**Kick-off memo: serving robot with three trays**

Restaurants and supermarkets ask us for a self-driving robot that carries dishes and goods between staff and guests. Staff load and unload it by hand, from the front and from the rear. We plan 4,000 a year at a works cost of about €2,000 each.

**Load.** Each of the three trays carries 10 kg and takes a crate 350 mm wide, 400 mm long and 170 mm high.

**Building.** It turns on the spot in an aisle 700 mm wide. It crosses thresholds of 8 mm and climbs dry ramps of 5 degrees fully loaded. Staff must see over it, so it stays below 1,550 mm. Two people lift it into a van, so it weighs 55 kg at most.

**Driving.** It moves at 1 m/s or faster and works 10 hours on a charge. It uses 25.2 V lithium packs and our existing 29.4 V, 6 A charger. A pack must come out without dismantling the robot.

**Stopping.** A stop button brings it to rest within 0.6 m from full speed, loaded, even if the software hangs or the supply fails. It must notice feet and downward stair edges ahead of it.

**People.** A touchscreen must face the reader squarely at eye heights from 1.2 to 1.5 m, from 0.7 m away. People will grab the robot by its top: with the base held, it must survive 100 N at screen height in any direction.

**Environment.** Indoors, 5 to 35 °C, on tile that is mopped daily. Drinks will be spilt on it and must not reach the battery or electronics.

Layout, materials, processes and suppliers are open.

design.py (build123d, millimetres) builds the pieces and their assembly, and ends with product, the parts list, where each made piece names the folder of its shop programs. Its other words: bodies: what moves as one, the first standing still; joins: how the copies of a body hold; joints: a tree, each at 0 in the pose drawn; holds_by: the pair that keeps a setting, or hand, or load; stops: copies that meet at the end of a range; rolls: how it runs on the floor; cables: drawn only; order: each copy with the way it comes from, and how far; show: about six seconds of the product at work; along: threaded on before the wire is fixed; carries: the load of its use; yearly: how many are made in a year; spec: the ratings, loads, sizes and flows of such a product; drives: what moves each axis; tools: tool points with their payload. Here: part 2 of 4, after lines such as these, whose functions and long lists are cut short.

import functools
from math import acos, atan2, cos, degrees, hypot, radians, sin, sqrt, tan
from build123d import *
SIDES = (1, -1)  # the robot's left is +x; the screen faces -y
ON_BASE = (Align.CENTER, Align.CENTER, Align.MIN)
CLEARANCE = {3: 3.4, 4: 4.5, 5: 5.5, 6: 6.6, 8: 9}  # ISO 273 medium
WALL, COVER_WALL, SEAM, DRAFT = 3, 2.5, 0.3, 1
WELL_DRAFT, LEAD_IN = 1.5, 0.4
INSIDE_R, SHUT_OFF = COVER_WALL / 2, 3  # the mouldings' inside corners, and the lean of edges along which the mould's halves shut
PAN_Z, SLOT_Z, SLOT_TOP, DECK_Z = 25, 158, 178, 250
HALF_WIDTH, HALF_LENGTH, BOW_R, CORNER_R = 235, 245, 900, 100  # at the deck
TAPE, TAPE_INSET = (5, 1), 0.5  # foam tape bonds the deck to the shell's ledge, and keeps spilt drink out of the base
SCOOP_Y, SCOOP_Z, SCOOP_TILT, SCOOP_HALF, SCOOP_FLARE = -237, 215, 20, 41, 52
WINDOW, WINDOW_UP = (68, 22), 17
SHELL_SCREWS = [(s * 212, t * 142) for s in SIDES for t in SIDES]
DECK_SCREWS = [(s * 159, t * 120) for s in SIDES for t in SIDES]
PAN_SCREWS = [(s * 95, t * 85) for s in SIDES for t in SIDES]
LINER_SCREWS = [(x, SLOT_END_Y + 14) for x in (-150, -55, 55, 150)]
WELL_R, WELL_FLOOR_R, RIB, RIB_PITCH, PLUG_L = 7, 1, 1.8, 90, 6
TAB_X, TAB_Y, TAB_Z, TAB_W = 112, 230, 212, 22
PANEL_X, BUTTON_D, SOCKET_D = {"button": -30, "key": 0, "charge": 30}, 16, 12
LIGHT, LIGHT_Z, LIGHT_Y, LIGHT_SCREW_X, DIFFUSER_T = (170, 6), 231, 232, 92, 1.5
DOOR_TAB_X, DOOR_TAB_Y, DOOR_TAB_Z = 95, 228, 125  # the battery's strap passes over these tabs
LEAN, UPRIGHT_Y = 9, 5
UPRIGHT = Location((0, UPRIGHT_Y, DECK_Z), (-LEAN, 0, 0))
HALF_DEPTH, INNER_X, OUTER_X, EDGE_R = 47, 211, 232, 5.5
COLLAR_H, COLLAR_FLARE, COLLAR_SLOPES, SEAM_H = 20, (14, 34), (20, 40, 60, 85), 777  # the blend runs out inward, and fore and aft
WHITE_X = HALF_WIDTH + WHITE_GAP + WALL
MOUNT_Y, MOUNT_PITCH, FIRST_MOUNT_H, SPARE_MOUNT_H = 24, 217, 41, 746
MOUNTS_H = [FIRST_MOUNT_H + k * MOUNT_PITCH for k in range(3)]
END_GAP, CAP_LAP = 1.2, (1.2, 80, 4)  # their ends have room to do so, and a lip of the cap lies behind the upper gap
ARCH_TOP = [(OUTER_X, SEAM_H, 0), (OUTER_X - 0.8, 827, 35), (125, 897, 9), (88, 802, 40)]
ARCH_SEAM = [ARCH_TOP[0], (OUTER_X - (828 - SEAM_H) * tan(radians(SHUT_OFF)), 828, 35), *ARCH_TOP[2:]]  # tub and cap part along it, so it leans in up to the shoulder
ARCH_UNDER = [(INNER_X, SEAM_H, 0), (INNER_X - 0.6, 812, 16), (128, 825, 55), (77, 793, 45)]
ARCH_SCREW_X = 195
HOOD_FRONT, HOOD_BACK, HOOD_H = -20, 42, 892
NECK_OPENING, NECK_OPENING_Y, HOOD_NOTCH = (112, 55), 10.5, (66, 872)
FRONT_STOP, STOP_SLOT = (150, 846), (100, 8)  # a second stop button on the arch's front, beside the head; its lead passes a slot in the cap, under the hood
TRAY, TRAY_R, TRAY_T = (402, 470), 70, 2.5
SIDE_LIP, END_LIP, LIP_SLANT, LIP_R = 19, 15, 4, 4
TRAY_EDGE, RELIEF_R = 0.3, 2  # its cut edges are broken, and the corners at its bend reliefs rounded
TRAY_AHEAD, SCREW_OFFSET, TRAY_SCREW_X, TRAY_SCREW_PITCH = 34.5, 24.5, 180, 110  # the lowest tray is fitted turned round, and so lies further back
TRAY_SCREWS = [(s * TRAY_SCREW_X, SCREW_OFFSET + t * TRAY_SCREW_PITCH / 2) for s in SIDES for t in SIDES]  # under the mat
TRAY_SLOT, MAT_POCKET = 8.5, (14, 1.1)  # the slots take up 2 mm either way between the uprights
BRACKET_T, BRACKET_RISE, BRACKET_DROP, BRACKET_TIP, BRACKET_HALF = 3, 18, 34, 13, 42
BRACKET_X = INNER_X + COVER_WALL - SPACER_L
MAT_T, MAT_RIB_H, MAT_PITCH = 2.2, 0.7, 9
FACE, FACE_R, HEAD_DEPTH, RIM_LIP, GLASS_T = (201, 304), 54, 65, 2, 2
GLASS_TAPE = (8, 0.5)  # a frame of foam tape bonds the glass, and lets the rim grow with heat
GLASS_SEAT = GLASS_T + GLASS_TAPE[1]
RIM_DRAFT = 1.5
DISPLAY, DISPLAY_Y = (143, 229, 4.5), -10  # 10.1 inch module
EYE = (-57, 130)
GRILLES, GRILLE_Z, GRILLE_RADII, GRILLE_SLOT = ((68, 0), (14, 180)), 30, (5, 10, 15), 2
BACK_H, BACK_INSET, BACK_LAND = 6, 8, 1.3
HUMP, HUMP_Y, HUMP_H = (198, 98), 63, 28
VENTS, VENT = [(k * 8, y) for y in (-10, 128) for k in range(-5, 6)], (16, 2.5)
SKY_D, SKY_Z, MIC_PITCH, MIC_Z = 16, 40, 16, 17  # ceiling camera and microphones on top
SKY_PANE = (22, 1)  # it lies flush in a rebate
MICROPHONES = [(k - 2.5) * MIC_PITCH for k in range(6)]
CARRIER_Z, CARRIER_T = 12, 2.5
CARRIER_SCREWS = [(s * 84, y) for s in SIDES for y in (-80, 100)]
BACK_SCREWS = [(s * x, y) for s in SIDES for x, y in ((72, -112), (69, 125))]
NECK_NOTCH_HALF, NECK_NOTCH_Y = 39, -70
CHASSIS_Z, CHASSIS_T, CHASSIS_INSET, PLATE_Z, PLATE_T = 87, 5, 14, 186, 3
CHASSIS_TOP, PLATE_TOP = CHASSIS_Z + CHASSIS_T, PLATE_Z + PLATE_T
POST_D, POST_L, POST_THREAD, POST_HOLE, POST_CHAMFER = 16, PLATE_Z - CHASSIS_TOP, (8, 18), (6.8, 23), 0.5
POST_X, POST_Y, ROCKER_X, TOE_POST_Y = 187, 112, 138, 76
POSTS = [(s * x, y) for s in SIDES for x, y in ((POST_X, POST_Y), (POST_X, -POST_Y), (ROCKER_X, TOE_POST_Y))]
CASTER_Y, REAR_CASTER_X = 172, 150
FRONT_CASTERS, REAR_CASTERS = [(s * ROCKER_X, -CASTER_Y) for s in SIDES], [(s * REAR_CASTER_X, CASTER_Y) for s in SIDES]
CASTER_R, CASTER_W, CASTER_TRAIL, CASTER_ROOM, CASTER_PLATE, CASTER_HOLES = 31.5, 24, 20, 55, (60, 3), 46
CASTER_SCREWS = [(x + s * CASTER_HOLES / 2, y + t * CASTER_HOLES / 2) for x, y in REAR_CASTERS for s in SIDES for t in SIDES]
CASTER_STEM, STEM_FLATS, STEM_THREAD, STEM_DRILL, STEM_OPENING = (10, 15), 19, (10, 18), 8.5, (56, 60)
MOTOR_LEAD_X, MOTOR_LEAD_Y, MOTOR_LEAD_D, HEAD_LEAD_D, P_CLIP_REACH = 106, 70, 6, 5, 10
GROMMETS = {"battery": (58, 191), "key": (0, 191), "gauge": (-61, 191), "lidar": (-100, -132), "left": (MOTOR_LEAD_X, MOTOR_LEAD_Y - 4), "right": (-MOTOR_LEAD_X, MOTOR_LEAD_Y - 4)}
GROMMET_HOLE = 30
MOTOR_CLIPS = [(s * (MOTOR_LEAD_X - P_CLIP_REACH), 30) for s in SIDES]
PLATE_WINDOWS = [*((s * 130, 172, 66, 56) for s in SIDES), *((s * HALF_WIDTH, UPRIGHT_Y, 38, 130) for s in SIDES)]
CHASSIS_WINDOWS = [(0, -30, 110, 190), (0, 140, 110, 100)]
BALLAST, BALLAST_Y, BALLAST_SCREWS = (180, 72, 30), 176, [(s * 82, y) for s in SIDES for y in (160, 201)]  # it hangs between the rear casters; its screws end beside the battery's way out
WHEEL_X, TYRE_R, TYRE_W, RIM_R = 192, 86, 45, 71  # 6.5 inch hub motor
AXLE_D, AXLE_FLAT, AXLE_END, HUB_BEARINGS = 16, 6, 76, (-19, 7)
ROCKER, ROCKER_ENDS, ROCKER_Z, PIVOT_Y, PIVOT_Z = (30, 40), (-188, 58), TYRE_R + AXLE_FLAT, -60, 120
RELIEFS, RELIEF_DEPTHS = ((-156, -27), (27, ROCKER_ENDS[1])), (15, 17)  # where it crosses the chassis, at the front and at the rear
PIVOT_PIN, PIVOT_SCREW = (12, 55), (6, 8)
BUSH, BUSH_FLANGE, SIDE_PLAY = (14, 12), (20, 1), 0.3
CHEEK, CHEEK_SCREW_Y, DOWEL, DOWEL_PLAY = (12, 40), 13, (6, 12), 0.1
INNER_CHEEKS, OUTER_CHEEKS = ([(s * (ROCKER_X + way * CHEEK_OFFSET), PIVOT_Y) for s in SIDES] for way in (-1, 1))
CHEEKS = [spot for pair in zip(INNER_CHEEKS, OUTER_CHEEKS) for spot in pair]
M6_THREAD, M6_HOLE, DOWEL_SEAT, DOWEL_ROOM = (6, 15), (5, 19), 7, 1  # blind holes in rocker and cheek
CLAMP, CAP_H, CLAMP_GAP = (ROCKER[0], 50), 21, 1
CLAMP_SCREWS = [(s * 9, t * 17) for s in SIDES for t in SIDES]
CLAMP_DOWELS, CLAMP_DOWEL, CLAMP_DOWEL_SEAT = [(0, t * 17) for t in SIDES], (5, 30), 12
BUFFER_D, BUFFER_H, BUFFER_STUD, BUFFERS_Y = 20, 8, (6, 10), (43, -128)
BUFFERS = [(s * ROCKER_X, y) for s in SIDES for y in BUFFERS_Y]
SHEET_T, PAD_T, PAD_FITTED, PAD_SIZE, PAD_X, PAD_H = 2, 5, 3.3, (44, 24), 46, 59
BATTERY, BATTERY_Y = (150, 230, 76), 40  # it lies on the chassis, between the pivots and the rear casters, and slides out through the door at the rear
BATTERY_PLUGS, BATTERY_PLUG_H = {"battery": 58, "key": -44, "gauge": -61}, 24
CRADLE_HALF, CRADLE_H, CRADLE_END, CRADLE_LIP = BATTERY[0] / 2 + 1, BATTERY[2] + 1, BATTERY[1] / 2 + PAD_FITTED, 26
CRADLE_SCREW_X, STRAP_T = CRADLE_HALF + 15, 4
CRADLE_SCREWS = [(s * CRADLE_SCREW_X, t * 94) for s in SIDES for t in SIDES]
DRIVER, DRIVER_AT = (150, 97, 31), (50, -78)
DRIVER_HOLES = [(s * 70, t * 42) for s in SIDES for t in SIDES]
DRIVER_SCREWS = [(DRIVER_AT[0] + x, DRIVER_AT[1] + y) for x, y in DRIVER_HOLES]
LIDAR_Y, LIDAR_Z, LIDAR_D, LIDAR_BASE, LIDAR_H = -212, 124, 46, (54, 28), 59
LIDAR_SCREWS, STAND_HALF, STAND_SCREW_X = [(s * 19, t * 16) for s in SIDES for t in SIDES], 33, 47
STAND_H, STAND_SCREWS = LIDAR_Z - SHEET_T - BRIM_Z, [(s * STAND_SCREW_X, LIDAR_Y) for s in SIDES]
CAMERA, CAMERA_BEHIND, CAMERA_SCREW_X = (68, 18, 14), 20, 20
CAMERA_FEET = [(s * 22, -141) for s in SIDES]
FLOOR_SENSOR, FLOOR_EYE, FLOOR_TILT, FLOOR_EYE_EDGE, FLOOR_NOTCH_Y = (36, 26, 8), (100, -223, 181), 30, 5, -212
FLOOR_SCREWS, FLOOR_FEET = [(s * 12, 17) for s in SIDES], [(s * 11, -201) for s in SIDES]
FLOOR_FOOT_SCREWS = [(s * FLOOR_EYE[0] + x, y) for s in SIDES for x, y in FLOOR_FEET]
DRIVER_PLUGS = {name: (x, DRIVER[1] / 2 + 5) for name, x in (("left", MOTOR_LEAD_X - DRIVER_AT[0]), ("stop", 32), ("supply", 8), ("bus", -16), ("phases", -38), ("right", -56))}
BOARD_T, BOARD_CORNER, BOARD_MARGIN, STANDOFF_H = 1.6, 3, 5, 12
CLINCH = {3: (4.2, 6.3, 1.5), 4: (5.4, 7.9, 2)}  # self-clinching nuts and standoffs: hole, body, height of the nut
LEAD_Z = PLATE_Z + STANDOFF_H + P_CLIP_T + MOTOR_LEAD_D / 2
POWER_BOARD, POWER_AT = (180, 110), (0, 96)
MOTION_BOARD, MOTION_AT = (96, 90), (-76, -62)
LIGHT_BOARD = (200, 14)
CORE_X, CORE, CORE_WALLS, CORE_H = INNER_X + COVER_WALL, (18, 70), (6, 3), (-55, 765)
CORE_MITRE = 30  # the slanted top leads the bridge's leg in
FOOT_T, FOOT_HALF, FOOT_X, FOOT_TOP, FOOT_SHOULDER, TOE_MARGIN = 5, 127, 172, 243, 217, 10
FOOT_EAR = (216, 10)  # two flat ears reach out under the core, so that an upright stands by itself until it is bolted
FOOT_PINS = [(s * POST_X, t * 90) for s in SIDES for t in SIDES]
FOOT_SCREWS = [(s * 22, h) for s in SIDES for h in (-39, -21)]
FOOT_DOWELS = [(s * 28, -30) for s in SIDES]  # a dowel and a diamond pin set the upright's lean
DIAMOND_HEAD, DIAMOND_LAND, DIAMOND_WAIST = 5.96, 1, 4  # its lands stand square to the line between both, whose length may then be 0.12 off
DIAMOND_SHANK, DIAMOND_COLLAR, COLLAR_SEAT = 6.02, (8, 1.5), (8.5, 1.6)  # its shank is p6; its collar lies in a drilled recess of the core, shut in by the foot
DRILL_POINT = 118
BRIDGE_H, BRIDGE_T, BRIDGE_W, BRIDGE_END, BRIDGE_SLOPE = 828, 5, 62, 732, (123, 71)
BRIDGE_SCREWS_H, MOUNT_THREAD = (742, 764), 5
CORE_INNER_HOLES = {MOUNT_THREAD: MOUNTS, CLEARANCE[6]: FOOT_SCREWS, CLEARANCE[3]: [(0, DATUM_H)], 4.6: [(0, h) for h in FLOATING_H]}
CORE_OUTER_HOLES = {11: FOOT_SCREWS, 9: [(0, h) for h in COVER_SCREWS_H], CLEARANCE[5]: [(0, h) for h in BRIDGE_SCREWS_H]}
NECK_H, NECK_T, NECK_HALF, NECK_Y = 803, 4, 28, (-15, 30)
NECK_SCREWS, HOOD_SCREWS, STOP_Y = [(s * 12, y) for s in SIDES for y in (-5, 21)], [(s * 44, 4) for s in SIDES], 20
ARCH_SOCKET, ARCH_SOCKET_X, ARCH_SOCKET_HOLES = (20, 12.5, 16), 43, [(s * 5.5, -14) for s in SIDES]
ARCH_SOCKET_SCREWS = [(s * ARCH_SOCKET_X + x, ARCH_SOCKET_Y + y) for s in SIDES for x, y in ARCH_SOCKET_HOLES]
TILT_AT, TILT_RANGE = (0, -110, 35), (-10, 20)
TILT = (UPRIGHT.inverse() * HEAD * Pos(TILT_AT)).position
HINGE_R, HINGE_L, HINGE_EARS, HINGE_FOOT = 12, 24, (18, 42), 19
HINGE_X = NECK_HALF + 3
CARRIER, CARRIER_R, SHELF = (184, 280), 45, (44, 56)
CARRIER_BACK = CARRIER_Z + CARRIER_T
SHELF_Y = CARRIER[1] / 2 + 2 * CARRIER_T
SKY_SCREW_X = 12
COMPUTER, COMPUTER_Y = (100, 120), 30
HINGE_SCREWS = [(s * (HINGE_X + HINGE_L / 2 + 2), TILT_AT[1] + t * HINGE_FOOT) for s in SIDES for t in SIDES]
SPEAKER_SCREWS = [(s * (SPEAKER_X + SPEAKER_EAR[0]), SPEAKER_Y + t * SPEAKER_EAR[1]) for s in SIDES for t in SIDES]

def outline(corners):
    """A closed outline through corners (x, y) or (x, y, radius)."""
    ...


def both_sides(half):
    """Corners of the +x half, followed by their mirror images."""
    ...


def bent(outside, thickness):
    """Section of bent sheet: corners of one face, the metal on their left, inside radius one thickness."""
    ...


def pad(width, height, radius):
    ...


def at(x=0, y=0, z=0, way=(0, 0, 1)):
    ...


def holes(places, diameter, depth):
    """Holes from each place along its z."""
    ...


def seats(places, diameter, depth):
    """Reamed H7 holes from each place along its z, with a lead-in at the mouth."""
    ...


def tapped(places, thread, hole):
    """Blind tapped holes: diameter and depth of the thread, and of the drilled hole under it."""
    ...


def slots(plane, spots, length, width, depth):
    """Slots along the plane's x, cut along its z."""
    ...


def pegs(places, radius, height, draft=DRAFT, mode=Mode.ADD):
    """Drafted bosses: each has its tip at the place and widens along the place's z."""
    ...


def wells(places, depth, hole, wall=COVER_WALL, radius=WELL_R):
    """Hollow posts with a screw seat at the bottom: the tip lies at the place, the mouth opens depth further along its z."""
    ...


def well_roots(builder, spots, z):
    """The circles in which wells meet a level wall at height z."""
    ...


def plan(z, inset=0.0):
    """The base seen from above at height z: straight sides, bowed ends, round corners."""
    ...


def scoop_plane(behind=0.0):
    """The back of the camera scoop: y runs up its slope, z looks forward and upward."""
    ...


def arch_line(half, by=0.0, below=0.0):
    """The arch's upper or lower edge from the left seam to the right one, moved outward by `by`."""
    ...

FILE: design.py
@functools.cache
def tub_body(inset=0.0):
    """The dark arch as a solid; with an inset, the room in it, open upward and at both seams."""
    top, under = arch_line(ARCH_SEAM, 2 * inset, 10), arch_line(ARCH_UNDER, inset, 10)
    half = HALF_DEPTH - inset
    with BuildPart() as window:
        extrude(Plane.XZ * outline(top + under[::-1]), half + 5, both=True)
        flanks = [(half - 0.2, SEAM_H - 20), (half + 1.3, SEAM_H + 140)]
        extrude(Plane.YZ * outline(both_sides(flanks)), 300, both=True, mode=Mode.INTERSECT)
        soffit = Plane.XZ * outline(under)
        faces = window.faces().filter_by(GeomType.PLANE).filter_by(lambda f: abs(f.normal_at().Y) > 0.99)
        lower = [e for f in faces for e in f.edges() if soffit.distance_to((e.position_at(0.5).X, 0, e.position_at(0.5).Z)) < 0.01]
        fillet(lower, EDGE_R - inset)
        if not inset:
            split(bisect_by=Plane.XY.offset(SEAM_H))
    return window.part


def arch_screws(height, way):
    return [at(s * ARCH_SCREW_X, 0, height, (0, 0, way)) for s in SIDES]


def front_stop():
    """On the tub's front flank, which leans a little; its z points outward."""
    (x, h), lean = FRONT_STOP, atan2(1.5, 160)
    return at(x, 0.2 - HALF_DEPTH - (h - SEAM_H + 20) * tan(lean), h, (0, -cos(lean), -sin(lean)))


def make_arch_tub():
    with BuildPart() as tub:
        add(tub_body())
        with BuildPart(mode=Mode.SUBTRACT):
            add(tub_body(COVER_WALL))
            pegs(arch_screws(BRIDGE_H, -1), WELL_R - 1, 15, WELL_DRAFT, Mode.SUBTRACT)
        pegs(arch_screws(BRIDGE_H - COVER_WALL, -1), WELL_R - 3, 15, WELL_DRAFT, Mode.SUBTRACT)
        holes(arch_screws(BRIDGE_H, -1), 3.9, COVER_WALL)
        holes([front_stop() * Pos(0, 0, -2 * COVER_WALL)], BUTTON_D + 0.2, 3 * COVER_WALL)
    return tub.part


@functools.cache
def cap_body(inset=0.0):
    """All that lies under the white cap's face, or under a face inset below it."""
    line = arch_line(ARCH_TOP, WHITE_X - OUTER_X - inset, 10)
    with BuildPart() as body:
        extrude(Plane.XZ * outline(line), HALF_DEPTH + SEAM - inset, both=True)
        fillet([e for f in body.faces().filter_by(Axis.Y) for e in f.edges() if e.position_at(0.5).Z > SEAM_H - 5], EDGE_R - inset)
    return body.part


def make_arch_cap():
    with BuildPart() as cap:
        add(cap_body())
        with BuildPart(mode=Mode.SUBTRACT):
            add(cap_body(WALL))
            extrude(Plane.XZ * outline(arch_line(ARCH_SEAM, 0.1, 10)), HALF_DEPTH + 5, both=True)
            pegs(arch_screws(BRIDGE_H + BRIDGE_T, 1), 3.3, 40, 0.6, Mode.SUBTRACT)
        split(bisect_by=Plane.XY.offset(SEAM_H))
        extrude([Pos(s * (WHITE_X - WALL + 0.1 + CAP_LAP[0] / 2), 0, SEAM_H) * -pad(*CAP_LAP[:2], 0) for s in SIDES], CAP_LAP[2], taper=DRAFT)
        pegs(arch_screws(BRIDGE_H + BRIDGE_T + 20, -1), 1.25, 20, 0.3, Mode.SUBTRACT)
        extrude(Pos(0, NECK_OPENING_Y, ARCH_TOP[-1][1]) * pad(*NECK_OPENING, 4), 10, mode=Mode.SUBTRACT)
        extrude(Pos(STOP_SLOT[0], STOP_Y, ARCH_TOP[-1][1]) * pad(STOP_SLOT[1], STOP_SLOT[1], 1), 70, mode=Mode.SUBTRACT)
    return cap.part


@functools.cache
def hood_body(inset=0.0):
    """The white block that closes the cradle behind the head."""
    low = ARCH_TOP[-1][1]
    lean = (HOOD_H - low) * tan(radians(2 * DRAFT))
    section = [(HOOD_FRONT + inset, low), (HOOD_BACK - inset, low), (HOOD_BACK - inset - lean, HOOD_H - inset, 8 - inset), (HOOD_FRONT + inset + lean, HOOD_H - inset, 8 - inset)]
    with BuildPart() as body:
        extrude(Plane.YZ * outline(section), ARCH_TOP[2][0], both=True)
    return body.part


def hood_notch():
    (width, top), low = HOOD_NOTCH, ARCH_TOP[-1][1] - 5
    return outline(both_sides([(width / 2 + (top - low) * tan(radians(SHUT_OFF)), low), (width / 2, top, 5)]))


def make_hood():
    with BuildPart() as hood:
        add(hood_body())
        add(hood_body(COVER_WALL), mode=Mode.SUBTRACT)
        extrude(Plane.XZ * outline(arch_line(ARCH_TOP, WHITE_X - OUTER_X + 0.1, 10)), HALF_DEPTH, both=True, mode=Mode.SUBTRACT)
        extrude(Plane.XZ * hood_notch(), -HOOD_FRONT, dir=(0, -1, 0), mode=Mode.SUBTRACT)
        wells([at(x, y, NECK_H) for x, y in HOOD_SCREWS], HOOD_H - NECK_H, CLEARANCE[4])
        fillet(well_roots(hood, HOOD_SCREWS, HOOD_H - COVER_WALL), INSIDE_R)
        holes([at(0, STOP_Y, HOOD_H, (0, 0, -1))], BUTTON_D + 0.2, COVER_WALL)  # the stop button stands on the fixed hood, behind the head
    return hood.part


# ---------------------------------------------------------------- head shells
def face_outline(z, inset=0.0):
    grow = z * tan(radians(RIM_DRAFT)) - inset
    return Pos(0, 0, z) * pad(FACE[0] + 2 * grow, FACE[1] + 2 * grow, FACE_R + grow)


@functools.cache
def rim_body(start=0.0, inset=0.0):
    with BuildPart() as body:
        extrude(-face_outline(HEAD_DEPTH, inset), HEAD_DEPTH - start, taper=RIM_DRAFT)
    return body.part


def grille_plane(side, y):
    """On the side of the head: x to the back, z outward."""
    return Plane((side * (FACE[0] / 2 - 4), y, GRILLE_Z), x_dir=(0, 0, 1), z_dir=(side, 0, 0))


def make_head_rim():
    with BuildSketch() as waves:
        for radius in GRILLE_RADII:
            SlotArc(Edge.make_circle(radius, Plane((-8, 0, 0)), -50, 50), GRILLE_SLOT)
    with BuildPart() as rim:
        add(rim_body())
        fillet(rim.faces().sort_by(Axis.Z)[0].edges(), 1)
        add(rim_body(GLASS_SEAT + COVER_WALL, COVER_WALL), mode=Mode.SUBTRACT)
        fillet(rim.faces().filter_by(Axis.Z).sort_by(Axis.Z)[1].edges(), INSIDE_R)
        extrude(face_outline(0, RIM_LIP), GLASS_SEAT, mode=Mode.SUBTRACT)
        extrude(Pos(0, DISPLAY_Y, GLASS_SEAT) * pad(DISPLAY[0] + 3, DISPLAY[1] + 3, 2), COVER_WALL, mode=Mode.SUBTRACT)
        holes([at(*EYE, GLASS_SEAT)], 9, COVER_WALL)
        bosses = [at(x, y, CARRIER_Z, (0, 0, -1)) for x, y in CARRIER_SCREWS]
        pegs(bosses, 3.2, CARRIER_Z - GLASS_SEAT - 1)
        holes(bosses, 2.3, CARRIER_Z - GLASS_SEAT - 1.7)
        for side in SIDES:
            for y, turn in GRILLES:
                extrude(grille_plane(side, y) * Rot(0, 0, turn) * waves.sketch, 8, mode=Mode.SUBTRACT)
        holes([top_of_head(0, SKY_Z) * Pos(0, 0, -1)], SKY_D, WALL + 1)
        pegs([sky_seat()], (SKY_PANE[0] + SEAM) / 2, 2 * SKY_PANE[1], 3 * DRAFT, Mode.SUBTRACT)
        holes([top_of_head(x, MIC_Z) * Pos(0, 0, -1) for x in MICROPHONES], 1.5, WALL + 1)
    return rim.part


def top_of_head(x, z):
    """A place on the head's top face, its z pointing inward."""
    return Location((x, FACE[1] / 2 + z * tan(radians(RIM_DRAFT)), z), (90, 0, 0))


def sky_seat():
    """On the floor of the sky pane's rebate, its z pointing outward"""
    return top_of_head(0, SKY_Z) * Rot(180 - RIM_DRAFT, 0, 0) * Pos(0, 0, -SKY_PANE[1])


@functools.cache
def back_body(inset=0.0):
    """The head's back"""
    edge = lambda z, more: Pos(0, 0, z) * face_outline(HEAD_DEPTH, more)
    crown = lambda z, more: Pos(0, HUMP_Y, HEAD_DEPTH + z) * pad(HUMP[0] - 2 * more, HUMP[1] - 2 * more, 24 - more)
    with BuildPart() as body:
        land = [] if inset else [edge(BACK_LAND, SEAM + 0.05)]
        loft([edge(0, 1.6 * inset + SEAM), *land, edge(BACK_H - inset, BACK_INSET * (1 - inset / BACK_H) + 1.6 * inset)], ruled=True)
        if inset:
            fillet(body.faces().sort_by(Axis.Z)[-1].edges(), COVER_WALL)
        loft([crown(0, inset), crown(HUMP_H - inset, 3 + inset)], ruled=True)
        fillet(body.edges(Select.NEW), INSIDE_R + inset / 2)
        fillet(body.faces().sort_by(Axis.Z)[-1].edges(), 7 - inset)
    return body.part


def neck_notch():
    return Pos(0, 0, HEAD_DEPTH) * outline(both_sides([(NECK_NOTCH_HALF, -FACE[1]), (NECK_NOTCH_HALF, NECK_NOTCH_Y, 8)]))


def make_head_back():
    with BuildPart() as back:
        add(back_body())
        add(back_body(COVER_WALL), mode=Mode.SUBTRACT)
        with BuildSketch(Plane.XY.offset(HEAD_DEPTH + BACK_H)):
            with Locations(*VENTS):
                SlotOverall(*VENT, rotation=90)
        extrude(amount=-COVER_WALL, mode=Mode.SUBTRACT)
        extrude(Pos(0, 0, BACK_H) * -neck_notch(), BACK_H, taper=DRAFT, mode=Mode.SUBTRACT)
        wells([at(x, y, CARRIER_Z + CARRIER_T) for x, y in BACK_SCREWS], HEAD_DEPTH + BACK_H - CARRIER_Z - CARRIER_T, CLEARANCE[3], radius=WELL_R - 1)
        fillet(well_roots(back, BACK_SCREWS, HEAD_DEPTH + BACK_H - COVER_WALL), INSIDE_R)
    return back.part


def make_sky_pane():
    with BuildPart() as pane:
        Cylinder(SKY_PANE[0] / 2, SKY_PANE[1], align=ON_BASE)
    return pane.part


def make_glass():
    with BuildPart() as glass:
        extrude(face_outline(0, RIM_LIP + SEAM), GLASS_T)
        holes([at(*EYE)], 7, 0.3)
    return glass.part


def make_glass_tape():
    (width, thickness), edge = GLASS_TAPE, RIM_LIP + SEAM + TAPE_INSET
    with BuildPart() as tape:
        extrude(face_outline(0, edge), thickness)
        extrude(face_outline(0, edge + width), thickness, mode=Mode.SUBTRACT)
    return tape.part


# ---------------------------------------------------------------- trays
def lip_reliefs(depth, length_less=0.0):
    """The four straight edges between the round corners, as pockets of that depth."""
    return [*(Pos(s * TRAY[0] / 2, 0) * pad(2 * depth, TRAY[1] - 2 * TRAY_R - length_less, 0) for s in SIDES),
            *(Pos(0, s * TRAY[1] / 2) * pad(TRAY[0] - 2 * TRAY_R - length_less, 2 * depth, 0) for s in SIDES)]


def lip_corners(span, height):
    """A lip seen from outside: the corners of one end."""
    half = span / 2 - TRAY_R - TRAY_T
    return [(half, 0), (half, 2 * TRAY_T + 1), (half - LIP_SLANT, height, LIP_R)]


def make_tray():
    with BuildPart() as tray:
        extrude(pad(*TRAY, TRAY_R), TRAY_T)
        for relief in lip_reliefs(3 * TRAY_T):
            extrude(relief, TRAY_T, mode=Mode.SUBTRACT)
        upright = tray.edges().filter_by(Axis.Z)
        fillet([e for axis in (Axis.X, Axis.Y) for end in (0, -1) for e in upright.group_by(axis)[end]], RELIEF_R)
        for turn, (reach, span), height in ((0, TRAY, SIDE_LIP), (180, TRAY, SIDE_LIP), (90, TRAY[::-1], END_LIP), (270, TRAY[::-1], END_LIP)):
            end = lip_corners(span, height)
            with BuildPart(mode=Mode.PRIVATE) as lip:
                extrude(Plane.XZ * bent([(reach / 2 - 3 * TRAY_T, 0), (reach / 2, 0), (reach / 2, height)], TRAY_T), end[0][0], both=True)
                extrude(Plane.YZ * outline(both_sides(end)), reach, mode=Mode.INTERSECT)
            add(Rot(0, 0, turn) * lip.part)
        slots(Plane.XY, TRAY_SCREWS, TRAY_SLOT, CLEARANCE[4], TRAY_T)
    return tray.part


def make_mat():
    count = int(TRAY[1] / MAT_PITCH) + 2
    level, start = MAT_T + MAT_RIB_H / 2, -count * MAT_PITCH / 2
    with BuildSketch(Plane.YZ) as section:
        with BuildLine():
            for k in range(2 * count):
                y = start + k * MAT_PITCH / 2
                SagittaArc((y, level), (y + MAT_PITCH / 2, level), (-1) ** k * MAT_RIB_H / 2)
            Polyline((start, level), (start, 0), (-start, 0), (-start, level))
        make_face()
    with BuildPart() as mat:
        extrude(section.sketch, TRAY[0] / 2, both=True)
        extrude(pad(TRAY[0] - 0.4, TRAY[1] - 0.4, TRAY_R), 2 * MAT_T, mode=Mode.INTERSECT)
        extrude(lip_reliefs(2 * TRAY_T, 3), 2 * MAT_T, mode=Mode.SUBTRACT)
        holes([at(x, y) for x, y in TRAY_SCREWS], *MAT_POCKET)
    return mat.part


def mount_z(k):
    return DECK_Z + MOUNTS_H[k] * cos(radians(LEAN))


@functools.cache
def make_left_bracket():
    """Its origin lies on the face that bears on the spacers, between its two screws. Its web tapers to the front, and stiffens the whole arm."""
    ahead, reach, low = TRAY_AHEAD + TRAY_SCREW_PITCH / 2 + 12, BRACKET_X - TRAY_SCREW_X + 12, BRACKET_RISE - BRACKET_DROP
    with BuildPart() as bracket:
        extrude(Plane.XZ * bent([(0, low), (0, BRACKET_RISE), (-reach, BRACKET_RISE)], BRACKET_T), ahead, both=True)
        extrude(outline([(1, BRACKET_HALF), (-reach, BRACKET_HALF, 6), (-reach, -ahead, 8), (1, -ahead)]), BRACKET_DROP, both=True, mode=Mode.INTERSECT)
        web = [(BRACKET_HALF, BRACKET_DROP), (-ahead, BRACKET_DROP), (-ahead, BRACKET_RISE - BRACKET_TIP, 5), (-BRACKET_HALF, low, 20), (BRACKET_HALF, low, 6)]
        extrude(Plane.YZ * outline(web), reach, both=True, mode=Mode.INTERSECT)
        holes([Rot(-LEAN, 0, 0) * at(0, s * MOUNT_Y, 0, (-1, 0, 0)) for s in SIDES], CLEARANCE[5], BRACKET_T)
        holes([at(TRAY_SCREW_X - BRACKET_X, t * TRAY_SCREW_PITCH / 2 - TRAY_AHEAD, BRACKET_RISE - BRACKET_T) for t in SIDES], 4, BRACKET_T)
    return bracket.part


def make_right_bracket():
    with BuildPart() as bracket:
        add(mirror(make_left_bracket(), Plane.YZ, mode=Mode.PRIVATE))
    return bracket.part


# ---------------------------------------------------------------- chassis and suspension
def drill(spots, diameter, depth, z=0.0):
    holes([at(x, y, z) for x, y in spots], diameter, depth)


def board_screws(size, centre=(0, 0)):
    return [(centre[0] + s * (size[0] / 2 - BOARD_MARGIN), centre[1] + t * (size[1] / 2 - BOARD_MARGIN)) for s in SIDES for t in SIDES]


POWER_SCREWS = [*board_screws(POWER_BOARD), (-39, -23)]  # the fifth takes the push of the plugs in the board's middle
BOARD_SCREWS = [(POWER_AT[0] + x, POWER_AT[1] + y) for x, y in POWER_SCREWS] + board_screws(MOTION_BOARD, MOTION_AT)
STANDOFFS = BOARD_SCREWS + MOTOR_CLIPS + DRIVER_SCREWS


def cheek_screws(cheeks):
    return [(x, y + t * CHEEK_SCREW_Y) for x, y in cheeks for t in SIDES]


def rear_tabs(builder, x, y, z, thickness, thread):
    """Cuts a plate's rear edge back, and bends up two tabs with a tapped hole at height z."""
    edge = y - 3 * thickness
    split(bisect_by=Plane.XZ.offset(-edge))
    for side in SIDES:
        extrude(Plane.YZ.offset(side * x) * bent([(edge, 0), (y, 0), (y, z + TAB_W / 2)], thickness), TAB_W / 2, both=True)
    fillet(builder.edges().filter_by(Axis.Y).group_by(Axis.Z)[-1], 4)
    holes([at(s * x, y, z, (0, -1, 0)) for s in SIDES], thread, thickness)


def make_chassis():
    wheel_x = WHEEL_X - TYRE_W / 2 - 2.5
    bay = [(260, -TYRE_R - 9), (wheel_x, -TYRE_R - 9, 6), (wheel_x, -31, 4), (85, -31, 8)]
    with BuildPart() as chassis:
        extrude(Pos(0, 0, -CHASSIS_Z) * plan(CHASSIS_Z, CHASSIS_INSET), CHASSIS_T, dir=(0, 0, 1))
        rear_tabs(chassis, DOOR_TAB_X, DOOR_TAB_Y, DOOR_TAB_Z - CHASSIS_Z, CHASSIS_T, 4)
        for turn in (0, 180):
            extrude(Rot(0, 0, turn) * outline(bay + [(c[0], -c[1], *c[2:]) for c in reversed(bay)]), CHASSIS_T, mode=Mode.SUBTRACT)
        lidar = Pos(0, LIDAR_Y) * pad(2 * STAND_HALF + 6, 2 * STAND_HALF + 6, 5)
        extrude([lidar, *(Pos(x, y) * pad(w, h, 12) for x, y, w, h in CHASSIS_WINDOWS)], CHASSIS_T, mode=Mode.SUBTRACT)
        extrude([Pos(x, y) * pad(*STEM_OPENING, 12) for x, y in FRONT_CASTERS], CHASSIS_T, mode=Mode.SUBTRACT)
        drill(POSTS, CLEARANCE[8], CHASSIS_T)
        drill(cheek_screws(CHEEKS), CLEARANCE[6], CHASSIS_T)
        drill(CHEEKS, DOWEL[0] + DOWEL_PLAY, CHASSIS_T)
        drill(BUFFERS, BUFFER_STUD[0], CHASSIS_T)
        drill(BALLAST_SCREWS, 6, CHASSIS_T)
        drill(CASTER_SCREWS + PAN_SCREWS + STAND_SCREWS + [(x, BATTERY_Y + y) for x, y in CRADLE_SCREWS], 5, CHASSIS_T)
    return chassis.part

def make_ballast():
    """Its top face lies on z = 0, against the chassis."""
    with BuildPart() as ballast:
        extrude(Pos(0, BALLAST_Y) * pad(*BALLAST[:2], 0), -BALLAST[2])
        drill(BALLAST_SCREWS, CLEARANCE[6], BALLAST[2], -BALLAST[2])
    return ballast.part


def make_upper_plate():
    with BuildPart() as plate:
        extrude(Pos(0, 0, -DECK_Z) * plan(DECK_Z, WALL), PLATE_T, dir=(0, 0, 1))
        rear_tabs(plate, TAB_X, TAB_Y, TAB_Z - PLATE_Z, PLATE_T, 3)
        extrude([Pos(x, y) * pad(w, h, 12) for x, y, w, h in PLATE_WINDOWS], PLATE_T, mode=Mode.SUBTRACT)
        extrude([Pos(s * FLOOR_EYE[0], FLOOR_NOTCH_Y - 30) * pad(FLOOR_SENSOR[0] + 6, 60, 3) for s in SIDES], PLATE_T, mode=Mode.SUBTRACT)
        drill(GROMMETS.values(), GROMMET_HOLE, PLATE_T)
        drill(POSTS, CLEARANCE[8], PLATE_T)
        drill(cheek_screws(CHEEKS), CLEARANCE[6], PLATE_T)
        drill(INNER_CHEEKS + FOOT_PINS, DOWEL[0] + DOWEL_PLAY, PLATE_T)
        drill(SHELL_SCREWS + DECK_SCREWS + CAMERA_FEET + FLOOR_FOOT_SCREWS, 3, PLATE_T)
        drill(LINER_SCREWS, 3.9, PLATE_T)
        drill(STANDOFFS, CLINCH[3][0], PLATE_T)
    return plate.part


def make_post():
    ends = [at(), at(z=POST_L, way=(0, 0, -1))]
    with BuildPart() as post:
        Cylinder(POST_D / 2, POST_L, align=ON_BASE)
        chamfer(post.edges().filter_by(GeomType.CIRCLE), POST_CHAMFER)
        tapped(ends, POST_THREAD, POST_HOLE)
    return post.part


def channel(width, height, thickness):
    """A U that stands on z = 0, open upward, seen along y."""
    return Plane.XZ * bent([(-width / 2, height), (-width / 2, 0), (width / 2, 0), (width / 2, height)], thickness)


def make_rocker():
    """Its origin lies on its underside, over the axle. That face keys into the axle's flat, and the caster's stem is screwed into its front end."""
    (width, height), (front, rear) = ROCKER, ROCKER_ENDS
    with BuildPart() as rocker:
        extrude(Pos(0, (front + rear) / 2) * pad(width, rear - front, 0), height)
        for (start, end), depth in zip(RELIEFS, RELIEF_DEPTHS):
            extrude(Pos(0, (start + end) / 2) * pad(width, end - start, 0), depth, mode=Mode.SUBTRACT)
        tapped([at(x, y) for x, y in CLAMP_SCREWS], M6_THREAD, M6_HOLE)
        seats([at(x, y) for x, y in CLAMP_DOWELS], CLAMP_DOWEL[0], CLAMP_DOWEL_SEAT + DOWEL_ROOM)
        tapped([at(0, -CASTER_Y)], STEM_THREAD, (STEM_DRILL, height))
        seats([at(width / 2, PIVOT_Y, PIVOT_Z - ROCKER_Z, (-1, 0, 0))], PIVOT_PIN[0], width)
        holes([at(0, PIVOT_Y, height, (0, 0, -1))], PIVOT_SCREW[0], ROCKER_Z + height - PIVOT_Z)
    return rocker.part


def make_cheek():
    """A pair of them bears a rocker's pivot, and stands as two posts between chassis and upper plate. The bush goes in from +x."""
    ends = [at(), at(z=POST_L, way=(0, 0, -1))]
    with BuildPart() as cheek:
        Box(*CHEEK, POST_L, align=ON_BASE)
        seats([at(CHEEK[0] / 2, 0, PIVOT_Z - CHASSIS_TOP, (-1, 0, 0))], BUSH[0], CHEEK[0])
        tapped([Pos(0, t * CHEEK_SCREW_Y) * end for end in ends for t in SIDES], M6_THREAD, M6_HOLE)
        seats(ends, DOWEL[0], DOWEL_SEAT + DOWEL_ROOM)
    return cheek.part


def make_axle_cap():
    """Its origin lies on the axle's centre line; the seat takes the hub motor's 16 mm axle, and the dowels hold it square."""
    top = AXLE_FLAT - CLAMP_GAP
    with BuildPart() as cap:
        with Locations((0, 0, top - CAP_H)):
            Box(*CLAMP, CAP_H, align=ON_BASE)
        with BuildSketch(Plane.YZ):
            with Locations((0, AXLE_D / 2)):
                SlotCenterToCenter(AXLE_D, AXLE_D, rotation=90)
        extrude(amount=CLAMP[0], both=True, mode=Mode.SUBTRACT)
        drill(CLAMP_SCREWS, CLEARANCE[6], CAP_H, top - CAP_H)
        drill(CLAMP_DOWELS, CLAMP_DOWEL[0] + DOWEL_PLAY, CAP_H, top - CAP_H)
    return cap.part


def hat(half, height, lip, thickness):
    """A top-hat section whose brim lies on z = 0; half and height are inside sizes."""
    return bent([(-half - lip, 0), (-half, 0), (-half, height), (half, height), (half, 0), (half + lip, 0)], thickness)


def make_cradle():
    """A tunnel over the battery, with a stop at the front and two ears for the strap at the rear. Its origin lies under the battery's middle."""
    half, low = CRADLE_END - 4 * SHEET_T, PAD_H - PAD_SIZE[1] / 2
    ear = bent([(CRADLE_HALF + CRADLE_LIP, CRADLE_END), (CRADLE_HALF, CRADLE_END), (CRADLE_HALF, half)], SHEET_T)
    with BuildPart() as cradle:
        extrude(Plane.XZ * hat(CRADLE_HALF, CRADLE_H, CRADLE_LIP, SHEET_T), half, both=True)
        extrude(Plane.YZ * bent([(-CRADLE_END, low - 2), (-CRADLE_END, CRADLE_H), (-half, CRADLE_H)], SHEET_T), CRADLE_HALF - 6, both=True)
        extrude([Pos(0, 0, low) * face for face in (ear, ear.mirror(Plane.YZ))], PAD_SIZE[1], dir=(0, 0, 1))
        extrude(Plane.YZ * pad(156, 2 * low, 10), 2 * CRADLE_HALF, both=True, mode=Mode.SUBTRACT)
        extrude(Pos(0, 0, CRADLE_H) * pad(110, 170, 12), SHEET_T, mode=Mode.SUBTRACT)
        drill(CRADLE_SCREWS, CLEARANCE[5], SHEET_T)
        holes([at(s * CRADLE_SCREW_X, CRADLE_END, PAD_H, (0, -1, 0)) for s in SIDES], CLINCH[4][0], SHEET_T)
    return cradle.part


def make_strap():
    with BuildPart() as strap:
        extrude(pad(2 * (CRADLE_HALF + CRADLE_LIP), PAD_SIZE[1], 5), STRAP_T)
        drill([(s * CRADLE_SCREW_X, 0) for s in SIDES], CLEARANCE[4], STRAP_T)
    return strap.part


def make_battery_pad():
    with BuildPart() as foam:
        extrude(pad(*PAD_SIZE, 5), PAD_T)
    return foam.part


def make_lidar_stand():
    with BuildPart() as stand:
        extrude(Plane.XZ * hat(STAND_HALF - SHEET_T, STAND_H, STAND_SCREW_X + 11 - STAND_HALF, SHEET_T), 23, both=True)
        drill([(s * STAND_SCREW_X, 0) for s in SIDES], CLEARANCE[5], SHEET_T)
        drill(LIDAR_SCREWS, CLEARANCE[3], SHEET_T, STAND_H)
    return stand.part


def camera_place(behind=CAMERA_BEHIND):
    """On the depth camera's axis, that far behind the scoop's face."""
    return Location(scoop_plane(behind)) * Pos(0, WINDOW_UP + 1)


def make_camera_bracket():
    top = (camera_place() * Pos(0, 11)).position
    heel = top.Y - (top.Z - PLATE_TOP) * tan(radians(SCOOP_TILT))
    with BuildPart() as bracket:
        extrude(Plane.YZ * bent([(top.Y, top.Z), (heel, PLATE_TOP), (CAMERA_FEET[0][1] + 9, PLATE_TOP)], SHEET_T), 31, both=True)
        drill(CAMERA_FEET, CLEARANCE[3], SHEET_T, PLATE_TOP)
        holes([camera_place() * at(s * CAMERA_SCREW_X, way=(0, 0, -1)) for s in SIDES], CLEARANCE[3], SHEET_T)
    return bracket.part


def floor_place(side=0, behind=0.0):
    """At a floor sensor's eye, or that far behind it: z is its line of sight, y runs up its face."""
    sight = (0, -cos(radians(FLOOR_TILT)), -sin(radians(FLOOR_TILT)))
    return Location(Plane((side * FLOOR_EYE[0], *FLOOR_EYE[1:]), x_dir=(1, 0, 0), z_dir=sight).offset(-behind))


def make_floor_bracket():
    back = floor_place(behind=FLOOR_SENSOR[2])
    top = (back * Pos(0, FLOOR_SCREWS[0][1] + 6)).position
    heel = top.Y + (top.Z - PLATE_TOP) * tan(radians(FLOOR_TILT))
    with BuildPart() as bracket:
        extrude(Plane.YZ * bent([(top.Y, top.Z), (heel, PLATE_TOP), (FLOOR_FEET[0][1] + 8, PLATE_TOP)], SHEET_T), FLOOR_SENSOR[0] / 2, both=True)
        drill(FLOOR_FEET, CLEARANCE[3], SHEET_T, PLATE_TOP)
        holes([back * at(x, y, way=(0, 0, -1)) for x, y in FLOOR_SCREWS], CLEARANCE[3], SHEET_T)
    return bracket.part


def bare_board(size, screws):
    with BuildPart() as board:
        extrude(pad(*size, BOARD_CORNER), BOARD_T)
        drill(screws, 3.2, BOARD_T)
    return board.part


def make_power_board():
    return bare_board(POWER_BOARD, POWER_SCREWS)


def make_motion_board():
    return bare_board(MOTION_BOARD, board_screws(MOTION_BOARD))


def make_light_board():
    return bare_board(LIGHT_BOARD, [(s * LIGHT_SCREW_X, 0) for s in SIDES])


# ---------------------------------------------------------------- frame of the uprights and the head
def on_foot(spots):
    """Places on the face of the left foot that carries the core, their z pointing into the foot."""
    return [UPRIGHT * at(CORE_X, y, h, (-1, 0, 0)) for y, h in spots]


@functools.cache
def make_left_foot():
    """Two pins place it on the upper plate. It is bolted to three posts and to the outer cheek."""
    left = lambda spots: [spot for spot in spots if spot[0] > 0]
    heel_x, toe_x, (ear_x, ear_w) = OUTER_CHEEKS[0][0] - TOE_MARGIN, ROCKER_X - TOE_MARGIN, FOOT_EAR
    half, root_x, cheek_y = FOOT_HALF - ear_w - FOOT_T, CORE_X - 3 * FOOT_T, PIVOT_Y - CHEEK_SCREW_Y - TOE_MARGIN
    ear = [(root_x, half), (root_x, half + FOOT_T), (ear_x, half + FOOT_T, 3), (ear_x, FOOT_HALF, 3), (FOOT_X, FOOT_HALF, 8)]
    toes = [(FOOT_X, TOE_POST_Y + 28, 15), (toe_x, TOE_POST_Y + TOE_MARGIN, 8), (toe_x, TOE_POST_Y - TOE_MARGIN, 8), (heel_x, TOE_POST_Y - 32, 15), (heel_x, cheek_y, 8), (FOOT_X, cheek_y - 18, 15)]
    with BuildPart() as foot:
        extrude(Plane.XZ * bent([(root_x, PLATE_TOP), (CORE_X, PLATE_TOP), (CORE_X, FOOT_TOP)], FOOT_T), half, both=True)
        flank = both_sides([(half, PLATE_Z), (half, FOOT_SHOULDER, 8), (52, FOOT_SHOULDER, 10), (38, FOOT_TOP, 8)])
        extrude(Plane.YZ * outline(flank), HALF_WIDTH, mode=Mode.INTERSECT)
        extrude(Pos(0, 0, PLATE_TOP) * outline(ear + toes + [(c[0], -c[1], *c[2:]) for c in reversed(ear)]), FOOT_T)
        drill(left(POSTS), CLEARANCE[8], FOOT_T, PLATE_TOP)
        drill(left(cheek_screws(OUTER_CHEEKS)), CLEARANCE[6], FOOT_T, PLATE_TOP)
        seats([at(x, y, PLATE_TOP) for x, y in left(FOOT_PINS)], DOWEL[0], FOOT_T)
        holes(on_foot(FOOT_SCREWS), CLEARANCE[6], FOOT_T)
        seats(on_foot(FOOT_DOWELS), DOWEL[0], FOOT_T)
    return foot.part


def make_right_foot():
    with BuildPart() as foot:
        add(mirror(make_left_foot(), Plane.YZ, mode=Mode.PRIVATE))
    return foot.part


def core_section():
    inner, outer = CORE_WALLS
    with BuildSketch() as section:
        with Locations((CORE[0] / 2, 0)):
            RectangleRounded(*CORE, 1)
        with Locations(((CORE[0] + inner - outer) / 2, 0)):
            RectangleRounded(CORE[0] - inner - outer, CORE[1] - 2 * outer, 0.8, mode=Mode.SUBTRACT)
    return section.sketch


def make_core():
    """Its origin lies on its inner face, level with the deck."""
    with BuildPart() as core:
        extrude(Pos(0, 0, CORE_H[0]) * core_section(), CORE_H[1] - CORE_H[0] + CORE[0])
        split(bisect_by=Plane((0, 0, CORE_H[1]), z_dir=(sin(radians(CORE_MITRE)), 0, -cos(radians(CORE_MITRE)))))
        pins = [at(0, y, h, (1, 0, 0)) for y, h in FOOT_DOWELS]
        seats(pins, DOWEL[0], CORE_WALLS[0])
        holes(pins[1:], *COLLAR_SEAT)
        with Locations(pins[1] * Pos(0, 0, COLLAR_SEAT[1])):
            Cone(COLLAR_SEAT[0] / 2, 0, COLLAR_SEAT[0] / 2 / tan(radians(DRILL_POINT / 2)), align=ON_BASE, mode=Mode.SUBTRACT)
        for diameter, spots in CORE_INNER_HOLES.items():
            holes([at(0, y, h, (1, 0, 0)) for y, h in spots], diameter, CORE_WALLS[0])
        for diameter, spots in CORE_OUTER_HOLES.items():
            holes([at(CORE[0], y, h, (-1, 0, 0)) for y, h in spots], diameter, CORE_WALLS[1])
    return core.part


def make_bridge():
    leg_x, top = CORE_X + CORE[0] - CORE_WALLS[1], BRIDGE_H + BRIDGE_T
    with BuildPart() as bridge:
        extrude(Plane.XZ * bent(both_sides([(leg_x, BRIDGE_END), (leg_x, top), (BRIDGE_SLOPE[0], top), (BRIDGE_SLOPE[1], NECK_H)]), BRIDGE_T), BRIDGE_W / 2, both=True)
        fillet(bridge.edges().filter_by(Axis.X).group_by(Axis.Z)[0], 5)
        holes([at(s * leg_x, 0, h, (-s, 0, 0)) for s in SIDES for h in BRIDGE_SCREWS_H], 5, BRIDGE_T)
        holes(arch_screws(BRIDGE_H, 1), CLEARANCE[4], BRIDGE_T)
        drill(NECK_SCREWS, 5, BRIDGE_T, NECK_H - BRIDGE_T)
        drill(HOOD_SCREWS, 4, BRIDGE_T, NECK_H - BRIDGE_T)
        drill(ARCH_SOCKET_SCREWS, 3, BRIDGE_T, NECK_H - BRIDGE_T)
    return bridge.part


def make_neck():
    front, back = NECK_Y
    cheek = [(front, NECK_H - 1), (back, NECK_H - 1), (back, NECK_H + 20, 6), (-30, TILT.Z + 13, 20), (TILT.Y - 13, TILT.Z + 13, 12), (TILT.Y - 13, TILT.Z - 13, 12), (-52, TILT.Z - 13, 20), (front, NECK_H + 14, 5)]
    with BuildPart() as neck:
        extrude(Pos(0, 0, NECK_H) * channel(2 * NECK_HALF, 80, NECK_T), 110, both=True)
        extrude(Plane.YZ * outline(cheek), NECK_HALF, both=True, mode=Mode.INTERSECT)
        drill(NECK_SCREWS, CLEARANCE[5], NECK_T, NECK_H)
        holes([at(-NECK_HALF, TILT.Y + ear, TILT.Z, (1, 0, 0)) for ear in HINGE_EARS], 4, 2 * NECK_HALF)
    return neck.part


def shelf_place(x=0.0):
    """On the carrier's top shelf, its z pointing up."""
    return at(x, SHELF_Y, SKY_Z, (0, 1, 0))


def make_carrier():
    with BuildPart() as carrier:
        extrude(Pos(0, 0, CARRIER_Z) * pad(CARRIER[0], CARRIER[1], CARRIER_R), CARRIER_T)
        extrude(Pos(0, CARRIER[1] / 2, CARRIER_Z) * pad(SHELF[0] + 6, 6, 0), CARRIER_T, mode=Mode.SUBTRACT)
        extrude(Plane.YZ * bent([(SHELF_Y - 10, CARRIER_Z), (SHELF_Y, CARRIER_Z), (SHELF_Y, SHELF[1])], CARRIER_T), SHELF[0] / 2, both=True)
        fillet(carrier.edges().filter_by(Axis.Y).group_by(Axis.Z)[-1], 4)
        extrude([Pos(x, y, CARRIER_Z) * pad(28, 12, 4) for x, y in ((0, -50), (EYE[0] / 2, 112))], CARRIER_T, mode=Mode.SUBTRACT)  # ways for the flat cables
        drill(CARRIER_SCREWS, CLEARANCE[3], CARRIER_T, CARRIER_Z)
        drill(BACK_SCREWS + SPEAKER_SCREWS + board_screws(COMPUTER, (0, COMPUTER_Y)), CLINCH[3][0], CARRIER_T, CARRIER_Z)
        drill(HINGE_SCREWS, CLINCH[4][0], CARRIER_T, CARRIER_Z)
        holes([shelf_place() * Pos(0, 0, -CARRIER_T)], 13, CARRIER_T)
        holes([shelf_place(s * SKY_SCREW_X) * Pos(0, 0, -CARRIER_T) for s in SIDES], CLEARANCE[3], CARRIER_T)
    return carrier.part


# ---------------------------------------------------------------- bought units
def turned(half):
    """Revolves corners (radius, z) about z."""
    revolve(Plane.XZ * outline(half), Axis.Z)


def ring(inner_r, outer_r, low, high):
    turned([(inner_r, low), (outer_r, low), (outer_r, high), (inner_r, high)])


def block(size, x=0.0, y=0.0, z=0.0, mode=Mode.ADD):
    with Locations((x, y, z)):
        Box(*size, align=ON_BASE, mode=mode)


def make_hub_stator():
    """Axle, spider and the wound stack of 27 teeth; z points outward, the axle's flat up."""
    with BuildPart() as stator:
        turned([(3.5, -AXLE_END), (AXLE_D / 2, -AXLE_END), (AXLE_D / 2, -24), (8.5, -24), (8.5, -9), (11, -9), (11, -3), (38, -3), (38, -11), (44, -11),
                (44, 9), (38, 9), (38, 1), (11, 1), (11, 7), (8.5, 7), (8.5, 17), (0, 17), (0, -6), (3.5, -6)])
        block((AXLE_D, 4, CLAMP[0] + 0.6), y=AXLE_FLAT + 2, z=ROCKER_X - WHEEL_X - CLAMP[0] / 2 - 0.3, mode=Mode.SUBTRACT)  # the rocker keys into this flat
        with Locations((0, 0, -1)):
            with PolarLocations(52.5, 27):
                Box(18.5, 9, 26)
    return stator.part


def make_hub_rotor():
    """Rim, back iron and 30 magnets."""
    with BuildPart() as rotor:
        turned([(0, 21), (RIM_R, 21), (RIM_R, -17.5), (66, -17.5), (66, 17.5), (21, 17.5), (21, 7), (17.5, 7), (17.5, 17), (15, 17), (15, 18), (0, 18)])
        with Locations((0, 0, -1)):
            with PolarLocations(64.5, 30):
                Box(3.6, 12, 20)
    return rotor.part


def make_hub_cover():
    with BuildPart() as cover:
        turned([(9, -21), (RIM_R, -21), (RIM_R, -17.5), (21, -17.5), (21, -9), (17.5, -9), (17.5, -19), (15, -19), (15, -19.5), (9, -19.5)])
    return cover.part


def make_hub_encoder():
    """The board with Hall sensors and encoder head."""
    with BuildPart() as encoder:
        ring(23, 36, -4.6, -3)
        block((8, 10, 6), x=28, z=-10.6)
    return encoder.part


def make_tyre():
    with BuildPart() as tyre:
        turned([(RIM_R, -TYRE_W / 2), (TYRE_R, -TYRE_W / 2, 9), (TYRE_R, TYRE_W / 2, 9), (RIM_R, TYRE_W / 2)])
    return tyre.part


def make_bearing_ring(inner_r, outer_r):
    """One ring of a 6003 bearing."""
    with BuildPart() as race:
        ring(inner_r, outer_r, 0, 10)
    return race.part


def swivel_head():
    turned([(0, -3), (22, -3), (22, -9), (6, -9), (6, -14.2), (10, -14.2), (10, -16), (0, -16)])


def make_caster_stem():
    """Its hexagon takes a flat spanner from below: it stands clear under the chassis when the rocker lies on its front buffer."""
    d, length = CASTER_STEM
    shoulder = ROCKER_Z - CHASSIS_Z
    with BuildPart() as stem:
        swivel_head()
        with BuildSketch(Plane.XY.offset(-3)):
            RegularPolygon(STEM_FLATS / 2, 6, major_radius=False)
        extrude(amount=shoulder + 3)
        turned([(0, shoulder), (d / 2, shoulder), (d / 2, shoulder + length - 1), (d / 2 - 1, shoulder + length), (0, shoulder + length)])
    return stem.part


def make_caster_plate():
    with BuildPart() as plate:
        extrude(pad(CASTER_PLATE[0], CASTER_PLATE[0], 6), -CASTER_PLATE[1])
        swivel_head()
        drill([(s * CASTER_HOLES / 2, t * CASTER_HOLES / 2) for s in SIDES for t in SIDES], 6.2, CASTER_PLATE[1], -CASTER_PLATE[1])
    return plate.part


def make_caster_fork():
    axle_z, half = CASTER_R - CHASSIS_Z, CASTER_W / 2 + 1
    with BuildPart() as fork:
        ring(6.05, 23, -14.1, -9.05)
        cheek = outline([(-16, -14), (16, -14), (CASTER_TRAIL + 12, axle_z - 9, 7), (CASTER_TRAIL - 8, axle_z - 9, 7)])
        for side in SIDES:
            extrude(Plane.YZ.offset(side * half) * cheek, side * 2.5)
        with Locations(at(0, CASTER_TRAIL, axle_z, (1, 0, 0))):
            Cylinder(4, 2 * half + 9)
    return fork.part


def make_caster_wheel():
    half = CASTER_W / 2
    with BuildPart() as wheel:
        turned([(4.05, -half - 0.9), (10, -half - 0.9), (10, 2 - half), (22, 2 - half), (24, -half), (CASTER_R, -half, 5), (CASTER_R, half, 5), (24, half), (22, half - 2), (10, half - 2), (10, half + 0.9), (4.05, half + 0.9)])
    return wheel.part


def make_pivot_bush():
    """Its flange stands on z = 0. It is 0.03 tight in its seat, and once pressed in has 0.05 of play on the pin."""
    bore, (outside, length), (flange, thickness) = PIVOT_PIN[0] / 2 + 0.02, BUSH, BUSH_FLANGE
    with BuildPart() as bush:
        ring(bore, outside / 2 + 0.015, thickness - length, 0)
        ring(bore, flange / 2, 0, thickness)
    return bush.part


def make_buffer():
    with BuildPart() as buffer:
        ring(0, BUFFER_D / 2, 0, BUFFER_H)
        ring(0, BUFFER_STUD[0] / 2, -BUFFER_STUD[1], 0)
    return buffer.part


def make_set_screw(d, length):
    """Its origin lies in its top face."""
    with BuildPart() as screw:
        turned([(0, -length), (0.4 * d, -length), (d / 2, 0.1 * d - length), (d / 2, 0), (0, 0)])
        with BuildSketch():
            RegularPolygon(d / 4, 6, major_radius=False)
        extrude(amount=-d / 2, mode=Mode.SUBTRACT)
    return screw.part


def make_dowel(d, length):
    with BuildPart() as dowel:
        Cylinder(d / 2, length, align=ON_BASE)
        chamfer(dowel.edges().filter_by(GeomType.CIRCLE), d / 10)
    return dowel.part


def make_diamond_pin():
    """Its head stands on z = 0, with the lands on y; collar and shank follow."""
    half, waist = DIAMOND_HEAD / 2, DIAMOND_WAIST / 2
    apex = half * DIAMOND_WAIST / (DIAMOND_WAIST - DIAMOND_LAND)
    with BuildPart() as pin:
        turned([(0, 0), (half - LEAD_IN, 0), (half, LEAD_IN), (half, FOOT_T), (0, FOOT_T)])
        extrude(outline([(waist, 0), (0, apex), (-waist, 0), (0, -apex)]), FOOT_T, mode=Mode.INTERSECT)
        with Locations((0, 0, FOOT_T)):
            Cylinder(DIAMOND_COLLAR[0] / 2, DIAMOND_COLLAR[1], align=ON_BASE)
            Cylinder(DIAMOND_SHANK / 2, DOWEL[1] - FOOT_T, align=ON_BASE)
        chamfer(pin.faces().sort_by(Axis.Z)[-1].edges(), DOWEL[0] / 10)
    return pin.part


def make_grommet():
    neck = GROMMET_HOLE / 2
    with BuildPart() as grommet:
        turned([(neck - 2.5, -1.5), (neck + 1.2, -1.5), (neck + 1.2, 0), (neck, 0), (neck, PLATE_T), (neck + 3, PLATE_T), (neck + 3, PLATE_T + 2), (neck - 2.5, PLATE_T + 2)])
    return grommet.part


def make_battery():
    with BuildPart() as battery:
        Box(*BATTERY, align=ON_BASE)
        fillet(battery.edges(), 4)
        for name, x in BATTERY_PLUGS.items():  # on its rear face: an XT60 and two small sockets
            block((16 if name == "battery" else 10, 8, 9), x, BATTERY[1] / 2 + 4, BATTERY_PLUG_H - 4.5)
        handle = Pos(0, BATTERY[1] / 2, BATTERY_PLUG_H - 5)
        extrude(handle * outline(both_sides([(36, 0), (36, 28, 10)])), 10)
        extrude(handle * outline(both_sides([(29, 0), (29, 21, 4)])), 10, mode=Mode.SUBTRACT)
    return battery.part


def make_driver():
    with BuildPart() as driver:
        extrude(pad(*DRIVER[:2], 3), 3)
        block((DRIVER[0] - 22, DRIVER[1], DRIVER[2]))
        for x, y in DRIVER_PLUGS.values():
            block((12, 10, 2 * (LEAD_Z - PLATE_Z - STANDOFF_H)), x, y - 5)
        for k in range(9):
            block((2.5, DRIVER[1], 6), (k - 4) * 6.5, 0, DRIVER[2] - 6, Mode.SUBTRACT)
        drill(DRIVER_HOLES, CLEARANCE[3], 3)
    return driver.part


def make_lidar():
    with BuildPart() as lidar:
        extrude(pad(LIDAR_BASE[0], LIDAR_BASE[0], 6), LIDAR_BASE[1])
        turned([(0, 0), (LIDAR_D / 2, 0), (LIDAR_D / 2, LIDAR_H, 3), (0, LIDAR_H)])
        block((12, 5, 8), y=LIDAR_BASE[0] / 2 + 2, z=10)
        drill(LIDAR_SCREWS, 3, 8)
    return lidar.part


def make_depth_camera():
    with BuildPart() as camera:
        extrude(pad(*CAMERA[:2], 6), CAMERA[2])
        drill([(x, 0) for x in (-24, -2, 22)], 7, 0.6, CAMERA[2] - 0.6)
        drill([(s * CAMERA_SCREW_X, 0) for s in SIDES], 3, 6)
    return camera.part


def make_floor_sensor():
    """Its origin lies in its eye."""
    with BuildPart() as sensor:
        block(FLOOR_SENSOR, y=FLOOR_SENSOR[1] / 2 - FLOOR_EYE_EDGE, z=-FLOOR_SENSOR[2])
        drill([(0, 0)], 6, 0.5, -0.5)
        drill(FLOOR_SCREWS, 3, 6, -FLOOR_SENSOR[2])
    return sensor.part


def make_arch_socket(plugs):
    """A socket at the upper end of an upright's lead, with the plugs that stand in it; its tail hangs over the bridge's edge."""
    width, depth, height = ARCH_SOCKET
    with BuildPart() as socket:
        block((width, depth, height - 6))
        block((width, HEAD_LEAD_D + 1, HEAD_LEAD_D), y=(depth - HEAD_LEAD_D - 1) / 2, z=-HEAD_LEAD_D)
        block((width, depth, 3), y=-depth)
        for x, size in plugs:
            block((size, depth - 4, 6), x, z=height - 6)
        drill(ARCH_SOCKET_HOLES, CLEARANCE[3], 3)
    return socket.part


def make_hinge_body():
    """Barrel and foot of a torque hinge; z is its axis, y points to the carrier, a groove ends its travel."""
    drop = TILT_AT[2] - CARRIER_BACK
    with BuildPart() as body:
        ring(4.03, HINGE_R, 0.1, HINGE_L)
        block((14, drop - 8, HINGE_L - 4), y=(drop + 8) / 2, z=4)
        block((2 * HINGE_FOOT + 12, 4, HINGE_L - 4), y=drop - 2, z=4)
        holes([at(s * HINGE_FOOT, drop, HINGE_L / 2 + 2, (0, -1, 0)) for s in SIDES], CLEARANCE[4], 4)
        with BuildSketch():
            SlotArc(Edge.make_circle(8, start_angle=-90 - (TILT_RANGE[1] - TILT_RANGE[0]) / 2, end_angle=-90 + (TILT_RANGE[1] - TILT_RANGE[0]) / 2), 3.02)
        extrude(amount=4, mode=Mode.SUBTRACT)
        with Locations((0, 0, HINGE_L - 3)):
            Cylinder(6, 3, align=ON_BASE, mode=Mode.SUBTRACT)
    return body.part


def make_hinge_shaft():
    """Shaft, flange and stop pin of a torque hinge; the flange points along -y."""
    with BuildPart() as shaft:
        with BuildSketch():
            Circle(HINGE_R)
            with Locations((0, -HINGE_EARS[1] / 2)):
                SlotCenterToCenter(HINGE_EARS[1], 12, rotation=90)
        extrude(amount=NECK_HALF - HINGE_X)
        turned([(0, 0), (4, 0), (4, HINGE_L - 3), (5.8, HINGE_L - 3), (5.8, HINGE_L - 1), (0, HINGE_L - 1)])
        with Locations((0, -8)):
            Cylinder(1.5, 3.5, align=ON_BASE)
        drill([(0, -ear) for ear in HINGE_EARS], CLEARANCE[4], HINGE_X - NECK_HALF, NECK_HALF - HINGE_X)
    return shaft.part
